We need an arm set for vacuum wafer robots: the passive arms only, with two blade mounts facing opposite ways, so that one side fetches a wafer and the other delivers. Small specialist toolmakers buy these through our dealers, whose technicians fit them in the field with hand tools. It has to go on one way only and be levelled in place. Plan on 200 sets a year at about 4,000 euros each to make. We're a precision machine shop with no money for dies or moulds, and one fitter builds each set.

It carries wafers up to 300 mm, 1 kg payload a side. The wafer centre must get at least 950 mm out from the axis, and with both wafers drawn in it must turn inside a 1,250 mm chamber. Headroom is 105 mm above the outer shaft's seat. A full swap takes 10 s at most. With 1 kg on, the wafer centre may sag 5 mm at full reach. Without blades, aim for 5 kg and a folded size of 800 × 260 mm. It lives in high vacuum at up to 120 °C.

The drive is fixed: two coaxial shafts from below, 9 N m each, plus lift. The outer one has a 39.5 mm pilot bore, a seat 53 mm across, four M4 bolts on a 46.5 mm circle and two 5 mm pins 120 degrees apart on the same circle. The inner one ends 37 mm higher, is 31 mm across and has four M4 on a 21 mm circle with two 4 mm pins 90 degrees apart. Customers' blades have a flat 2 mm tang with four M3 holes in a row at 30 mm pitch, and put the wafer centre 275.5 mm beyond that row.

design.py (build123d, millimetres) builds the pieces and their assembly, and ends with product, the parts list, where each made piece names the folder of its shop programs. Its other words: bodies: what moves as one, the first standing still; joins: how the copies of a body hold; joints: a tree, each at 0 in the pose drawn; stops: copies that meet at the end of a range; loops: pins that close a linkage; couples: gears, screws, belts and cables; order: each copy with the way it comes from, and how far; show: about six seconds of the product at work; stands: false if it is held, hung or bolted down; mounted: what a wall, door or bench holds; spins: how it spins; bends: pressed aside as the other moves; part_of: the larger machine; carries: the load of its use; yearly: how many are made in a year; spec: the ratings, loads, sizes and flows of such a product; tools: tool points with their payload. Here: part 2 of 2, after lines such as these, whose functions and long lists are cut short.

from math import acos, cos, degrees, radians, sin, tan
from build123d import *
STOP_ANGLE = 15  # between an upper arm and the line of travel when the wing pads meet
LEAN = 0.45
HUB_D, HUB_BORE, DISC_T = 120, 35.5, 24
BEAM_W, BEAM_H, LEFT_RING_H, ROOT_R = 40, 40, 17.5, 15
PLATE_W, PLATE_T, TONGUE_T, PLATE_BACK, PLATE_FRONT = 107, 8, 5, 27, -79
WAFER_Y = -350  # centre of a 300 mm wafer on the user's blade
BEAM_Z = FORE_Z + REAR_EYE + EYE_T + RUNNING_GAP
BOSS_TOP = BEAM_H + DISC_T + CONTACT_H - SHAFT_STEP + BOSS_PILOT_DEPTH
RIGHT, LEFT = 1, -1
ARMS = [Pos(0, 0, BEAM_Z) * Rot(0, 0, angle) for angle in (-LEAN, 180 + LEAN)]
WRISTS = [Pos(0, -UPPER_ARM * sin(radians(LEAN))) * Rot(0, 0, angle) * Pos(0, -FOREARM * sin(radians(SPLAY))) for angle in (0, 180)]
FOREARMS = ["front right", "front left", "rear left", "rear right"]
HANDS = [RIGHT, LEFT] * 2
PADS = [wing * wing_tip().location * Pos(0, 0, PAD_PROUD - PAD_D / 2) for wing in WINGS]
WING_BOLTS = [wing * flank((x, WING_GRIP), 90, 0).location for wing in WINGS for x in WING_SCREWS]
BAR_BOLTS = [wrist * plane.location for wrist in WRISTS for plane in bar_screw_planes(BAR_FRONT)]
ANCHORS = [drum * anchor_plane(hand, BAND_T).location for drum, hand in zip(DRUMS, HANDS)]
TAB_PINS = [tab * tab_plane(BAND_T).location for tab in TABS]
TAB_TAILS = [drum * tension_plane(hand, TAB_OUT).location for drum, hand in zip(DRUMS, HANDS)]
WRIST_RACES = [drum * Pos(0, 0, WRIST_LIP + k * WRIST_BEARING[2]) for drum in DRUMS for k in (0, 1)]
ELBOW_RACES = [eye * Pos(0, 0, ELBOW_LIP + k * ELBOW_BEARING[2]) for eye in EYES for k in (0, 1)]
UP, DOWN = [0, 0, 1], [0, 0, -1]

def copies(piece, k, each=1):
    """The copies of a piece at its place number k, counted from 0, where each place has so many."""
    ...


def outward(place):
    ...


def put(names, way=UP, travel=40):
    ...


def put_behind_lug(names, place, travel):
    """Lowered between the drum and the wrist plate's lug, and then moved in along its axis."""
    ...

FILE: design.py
def put_bearings(joint, k):
    return [put([inner, outer]) for inner, outer in zip(copies(f"{joint} inner ring", k, 2), copies(f"{joint} outer ring", k, 2))]


def forearm_copy(k):
    return f"{FOREARMS[k].capitalize()} forearm-1"


def tensioner(k):
    """What draws the tail of forearm k's tab in."""
    return copies("Tab screw", k // 2) if HANDS[k] == RIGHT else copies("Tension spring", k // 2) + copies("Spring screw", k // 2)


def several(k, counts):
    return [name for piece, each in counts.items() for name in copies(piece, k, each)]


def upper_arm_body(k):
    rings = copies("Elbow inner ring", k, 2) + copies("Elbow inner ring", 3 - k, 2)
    return rings + several(k, {"Wing": 2, "Wing screw": 4, "Wing pad": 2, "Elbow post": 1, "Elbow post screw": 4,
                               "Elbow spacer": 1, "Elbow race clamp": 1, "Elbow clamp screw": 1})


def forearm_body(k):
    return [forearm_copy(k)] + tensioner(k) + several(k, {
        "Elbow outer ring": 2, "Elbow shim": 1, "Elbow cover": 1, "Cover screw": 6, "Wrist outer ring": 2, "Wrist shim": 1, "Wrist cap": 1,
        "Cap screw": 6, "Band peg": 2, "Band anchor": 1, "Anchor screw": 1, "Tension tab": 1, "Band clamp": 1, "Band screw": 1})


def wrist_body(k):
    return several(k, {"Wrist plate": 1, "Wrist post": 2, "Wrist post screw": 6, "Wrist inner ring": 4, "Wrist race clamp": 2,
                       "Wrist clamp screw": 2, "Cross bar": 1, "Bar washer": 2, "Bar lock washer": 2, "Bar screw": 2,
                       "Pitch screw": 1, "Blade clamp": 1, "Blade screw": 5, "Band": 2})


def wrist_steps(w):
    """A wrist with its two forearms, their bands and the blade's mount."""
    pair = right, left = 2 * w, 2 * w + 1
    steps = [{"put": copies("Wrist plate", w)}]
    for k in pair:
        steps += [put(copies("Wrist post", k)), put(copies("Wrist post screw", k, 3)),
                  {"group": f"{FOREARMS[k]} link", "steps": [
                      {"put": [forearm_copy(k)]}, put(copies("Band peg", 2 * k), outward(ANCHORS[k]), 20), *put_bearings("Elbow", k),
                      *put_bearings("Wrist", k), put(copies("Elbow shim", k)), put(copies("Elbow cover", k)), put(copies("Cover screw", k, 6))]},
                  put([f"@{FOREARMS[k]} link"]), put(copies("Wrist race clamp", k)), put(copies("Wrist clamp screw", k)),
                  put(copies("Wrist shim", k)), put(copies("Wrist cap", k)), put(copies("Cap screw", k, 6))]
    for k in pair:
        steps += [{"group": f"{FOREARMS[k]} tab", "steps": [
            {"put": copies("Tension tab", k)}, put(copies("Band peg", 2 * k + 1), outward(TAB_PINS[k]), 20)]}]
        steps += [put_behind_lug([f"@{FOREARMS[k]} tab"], TAB_TAILS[k], 3)]
    steps += [put_behind_lug(tensioner(right), TAB_TAILS[right], 10.5)]
    steps += [put([name], outward(TAB_TAILS[left])) for name in tensioner(left)]
    for k, other in (pair, pair[::-1]):
        steps += [{"put": copies("Band", k), "in_place": "wound"}]
        steps += [put(copies(piece, k), outward(ANCHORS[k]), 20) for piece in ("Band anchor", "Anchor screw")]
        steps += [put_behind_lug(copies(piece, other), TAB_PINS[other], 4.5) for piece in ("Band clamp", "Band screw")]
    mount = {"Cross bar": 1, "Bar washer": 2, "Bar lock washer": 2, "Bar screw": 2}
    steps += [put(copies(piece, w, each), outward(BAR_BOLTS[2 * w])) for piece, each in mount.items()]
    return steps + [put(copies("Pitch screw", w), DOWN), put(copies("Blade clamp", w)), put(copies("Blade screw", w, 5), DOWN)]


def elbow_steps(k):
    return [put(copies("Elbow post", k)), put(copies("Elbow race clamp", k), DOWN), put(copies("Elbow clamp screw", k), DOWN)]


def upper_arm_steps(k, arm, *more):
    """An upper arm is built aside, set on its elbow post and bolted to it."""
    steps = [{"put": [f"{arm.capitalize()}-1"]}, *more]
    for n in (2 * k, 2 * k + 1):
        way = outward(WING_BOLTS[2 * n])
        steps += [put(copies("Wing", n), way), put(copies("Wing screw", n, 2), way, 50), put(copies("Wing pad", n), outward(PADS[n]), 10)]
    return [{"group": arm, "steps": steps}, put([f"@{arm}"], UP, 60), put(copies("Elbow post screw", k, 4))]


def hinge(name, on, moves, place, **more):
    return {"name": name, "type": "hinge", "on": on, "moves": moves, "at": list(place.position), "axis": UP, **more}


def stroke(swing, closing, seconds):
    """The line of travel turned by swing, and each upper arm closed by that angle toward the front wrist."""
    return {"move": {"spin": swing - closing, "shoulder B": 2 * closing}, "seconds": seconds}


def made(material, finish, *names, **more):
    return {name: {"folder": name.lower().replace(" ", "_"), "material": material, "finish": finish, **more} for name in names}


def bearing_rings(joint, name, preload, grams):
    unit = {"bought": f"{name}, matched duplex pair DB, faces ground for {preload} N preload in an N6 seat, 440C, vacuum greased",
            "material": "stainless steel 420", "finish": "stainless steel"}
    return {f"{joint} {part} ring": {**unit, "grams": g} for part, g in zip(("inner", "outer"), grams)}


SWEEP = 90 - STOP_ANGLE
FRONT_STOP, REAR_STOP = 2 * (SWEEP - LEAN), -2 * (SWEEP + LEAN)
WAFERS = {f"Blade clamp-{k + 1}": list((wrist * Pos(0, WAFER_Y, TONGUE_T)).position) for k, wrist in enumerate(WRISTS)}

product = {
    "name": "Frog-leg vacuum wafer arm set with two opposed wrists",
    "yearly": 200,
    # The set is passive and has no wires: motors, encoders, lift and electronics are in the drive, which is sold apart
    "part_of": "vacuum wafer robot, whose coaxial direct drive carries the two hub rings",
    "stands": False,
    "mounted": ["Hub disc-1", "Left upper arm-1"],
    "pieces": {
        **made("aluminium 6061-T6", "aluminium", "Hub disc", "Right upper arm", "Left upper arm", "Wing", "Front right forearm",
               "Front left forearm", "Rear left forearm", "Rear right forearm", "Elbow cover", "Wrist plate", "Wrist cap",
               "Cross bar", "Blade clamp"),
        **made("stainless steel 304", "stainless steel", "Elbow post", "Elbow shim", "Elbow spacer", "Elbow race clamp", "Wrist post",
               "Wrist shim", "Wrist race clamp", "Band anchor", "Band clamp", "Tension tab"),
        **made("stainless steel 304", "stainless steel", "Tension spring"),
        **made("stainless spring steel 301", "stainless steel", "Band", flexible=True),
        **made("rubber FKM", "black rubber", "Wing pad"),
        **bearing_rings("Elbow", "thin-section 30 degree angular-contact ball bearing SAA10AG0, 25.4 x 34.925 x 4.763", 150, (4.6, 6.7)),
        **bearing_rings("Wrist", "thin-section ball bearing 6705, 25 x 32 x 4", 60, (2.8, 4.3)),
        # Screws in blind holes are vented, and those in stainless threads are silver-plated against galling
        **{name: {"bought": size, "material": "stainless steel 304", "finish": "stainless steel"} for name, size in {
            "Disc screw": "ISO4762 M5x16", "Disc dowel": "ISO2338 3x12", "Wing screw": "ISO4762 M5x20",
            "Elbow post screw": "ISO4762 M4x12 vented, silver-plated", "Elbow clamp screw": "ISO10642 M4x10 vented, silver-plated",
            "Cover screw": "ISO10642 M2.5x8", "Wrist post screw": "ISO4762 M3x10",
            "Wrist clamp screw": "ISO10642 M4x10 vented, silver-plated", "Cap screw": "ISO4762 M3x8",
            "Band peg": "ISO2338 1.5x4 vented", "Anchor screw": "ISO7380 M2.5x5 vented", "Band screw": "ISO7380 M2.5x4 silver-plated",
            "Tab screw": "ISO7380 M3x10 vented, with polyimide locking pellet",
            "Spring screw": "ISO7380 M3x14 vented, with polyimide locking pellet",
            "Bar washer": "ISO7089 M5", "Bar lock washer": "DIN127 M5 lock washer", "Bar screw": "ISO4762 M5x16",
            "Pitch screw": "ISO4026 M4x6", "Blade screw": "ISO10642 M3x12"}.items()},
    },
    "bodies": {
        "right upper arm": ["Right upper arm-1", "Hub disc-1", "Disc dowel-1", *copies("Disc screw", 0, 6), *upper_arm_body(0)],
        "left upper arm": ["Left upper arm-1", *upper_arm_body(1)],
        **{f"{name} forearm": forearm_body(k) for k, name in enumerate(FOREARMS)},
        "front wrist": wrist_body(0),
        "rear wrist": wrist_body(1),
    },
    "joins": [["Disc dowel-1", "Right upper arm-1", "press"],
              *[[race, forearm_copy(k), "press"] for k in range(4) for race in several(k, {"Elbow outer ring": 2, "Wrist outer ring": 2})],
              *[[peg, seat, "press"] for k in range(4) for peg, seat in zip(copies("Band peg", k, 2), (forearm_copy(k), f"Tension tab-{k + 1}"))],
              *[[f"Wing pad-{n}", f"Wing-{n}", "snap"] for n in (1, 2, 3, 4)]],  # cord squeezed 12 % in a dovetail
    "spins": {"axis": UP, "at": [0, 0, BEAM_Z + BEAM_H + DISC_T]},
    "joints": [
        hinge("shoulder B", "right upper arm", "left upper arm", ARMS[1] * Pos(0, 0, BOSS_TOP), hosted=True, range=[REAR_STOP, FRONT_STOP]),
        hinge("front elbow", "right upper arm", "front right forearm", ELBOW_RACES[1]),
        hinge("front right pivot", "front right forearm", "front wrist", WRIST_RACES[1]),
        hinge("front left pivot", "front wrist", "front left forearm", WRIST_RACES[3]),
        hinge("rear elbow", "right upper arm", "rear right forearm", ELBOW_RACES[7]),
        hinge("rear right pivot", "rear right forearm", "rear wrist", WRIST_RACES[7]),
        hinge("rear left pivot", "rear wrist", "rear left forearm", WRIST_RACES[5]),
    ],
    "loops": [{"between": ["front left forearm", "left upper arm"], "at": list(ELBOW_RACES[3].position), "axis": UP},
              {"between": ["rear left forearm", "left upper arm"], "at": list(ELBOW_RACES[5].position), "axis": UP}],
    # The bands turn the drums against each other: the left forearm turns on the wrist as the wrist does on the right one.
    "couples": [{"follows": "front left pivot", "drive": "front right pivot", "ratio": 1, "between": [forearm_copy(1), forearm_copy(0)], "belt": "Band-1"},
                {"follows": "rear left pivot", "drive": "rear right pivot", "ratio": 1, "between": [forearm_copy(2), forearm_copy(3)], "belt": "Band-3"}],
    "bends": [[f"Band-{k + 1}", winder] for k in range(4) for winder in (forearm_copy(k), f"Anchor screw-{k + 1}", f"Band peg-{2 * k + 1}")],
    "stops": [{"joint": "shoulder B", "at": FRONT_STOP, "between": ["Wing pad-2", "Wing pad-3"]},
              {"joint": "shoulder B", "at": REAR_STOP, "between": ["Wing pad-1", "Wing pad-4"]}],
    "tools": [{"on": clamp, "at": wafer, "payload_kg": 1} for clamp, wafer in WAFERS.items()],
    "carries": [{"on": [clamp], "newtons": 10, "way": UP} for clamp in WAFERS],  # in service the set is the other way up
    # The halves are laid eye over eye and each post goes through on its own; the upper arms are bolted to the posts last
    "order": [
        *wrist_steps(0), put(copies("Elbow spacer", 0, 2)),
        {"group": "rear half", "steps": wrist_steps(1)}, put(["@rear half"]),
        *elbow_steps(0), *elbow_steps(1),
        *upper_arm_steps(1, "left upper arm"),
        *upper_arm_steps(0, "right upper arm", put(["Disc dowel-1"]), put(["Hub disc-1"]), put(copies("Disc screw", 0, 6))),
    ],
    # A wafer exchange: the front wrist fetches, the set turns half round, and the rear wrist delivers to the same station
    "show": [stroke(0, SWEEP - 3, 1.5), stroke(0, 0, 1.3), stroke(180, 0, 1.6), stroke(180, 3 - SWEEP, 1.5), stroke(180, 0, 1.3)],
    "spec": {"size": [800, 260, None], "grams": 5000,
             "loads": [*[{"on": clamp, "at": wafer, "newtons": 10, "way": UP} for clamp, wafer in WAFERS.items()],
                       {"joint": "shoulder B", "newton_metres": 9}]},
}
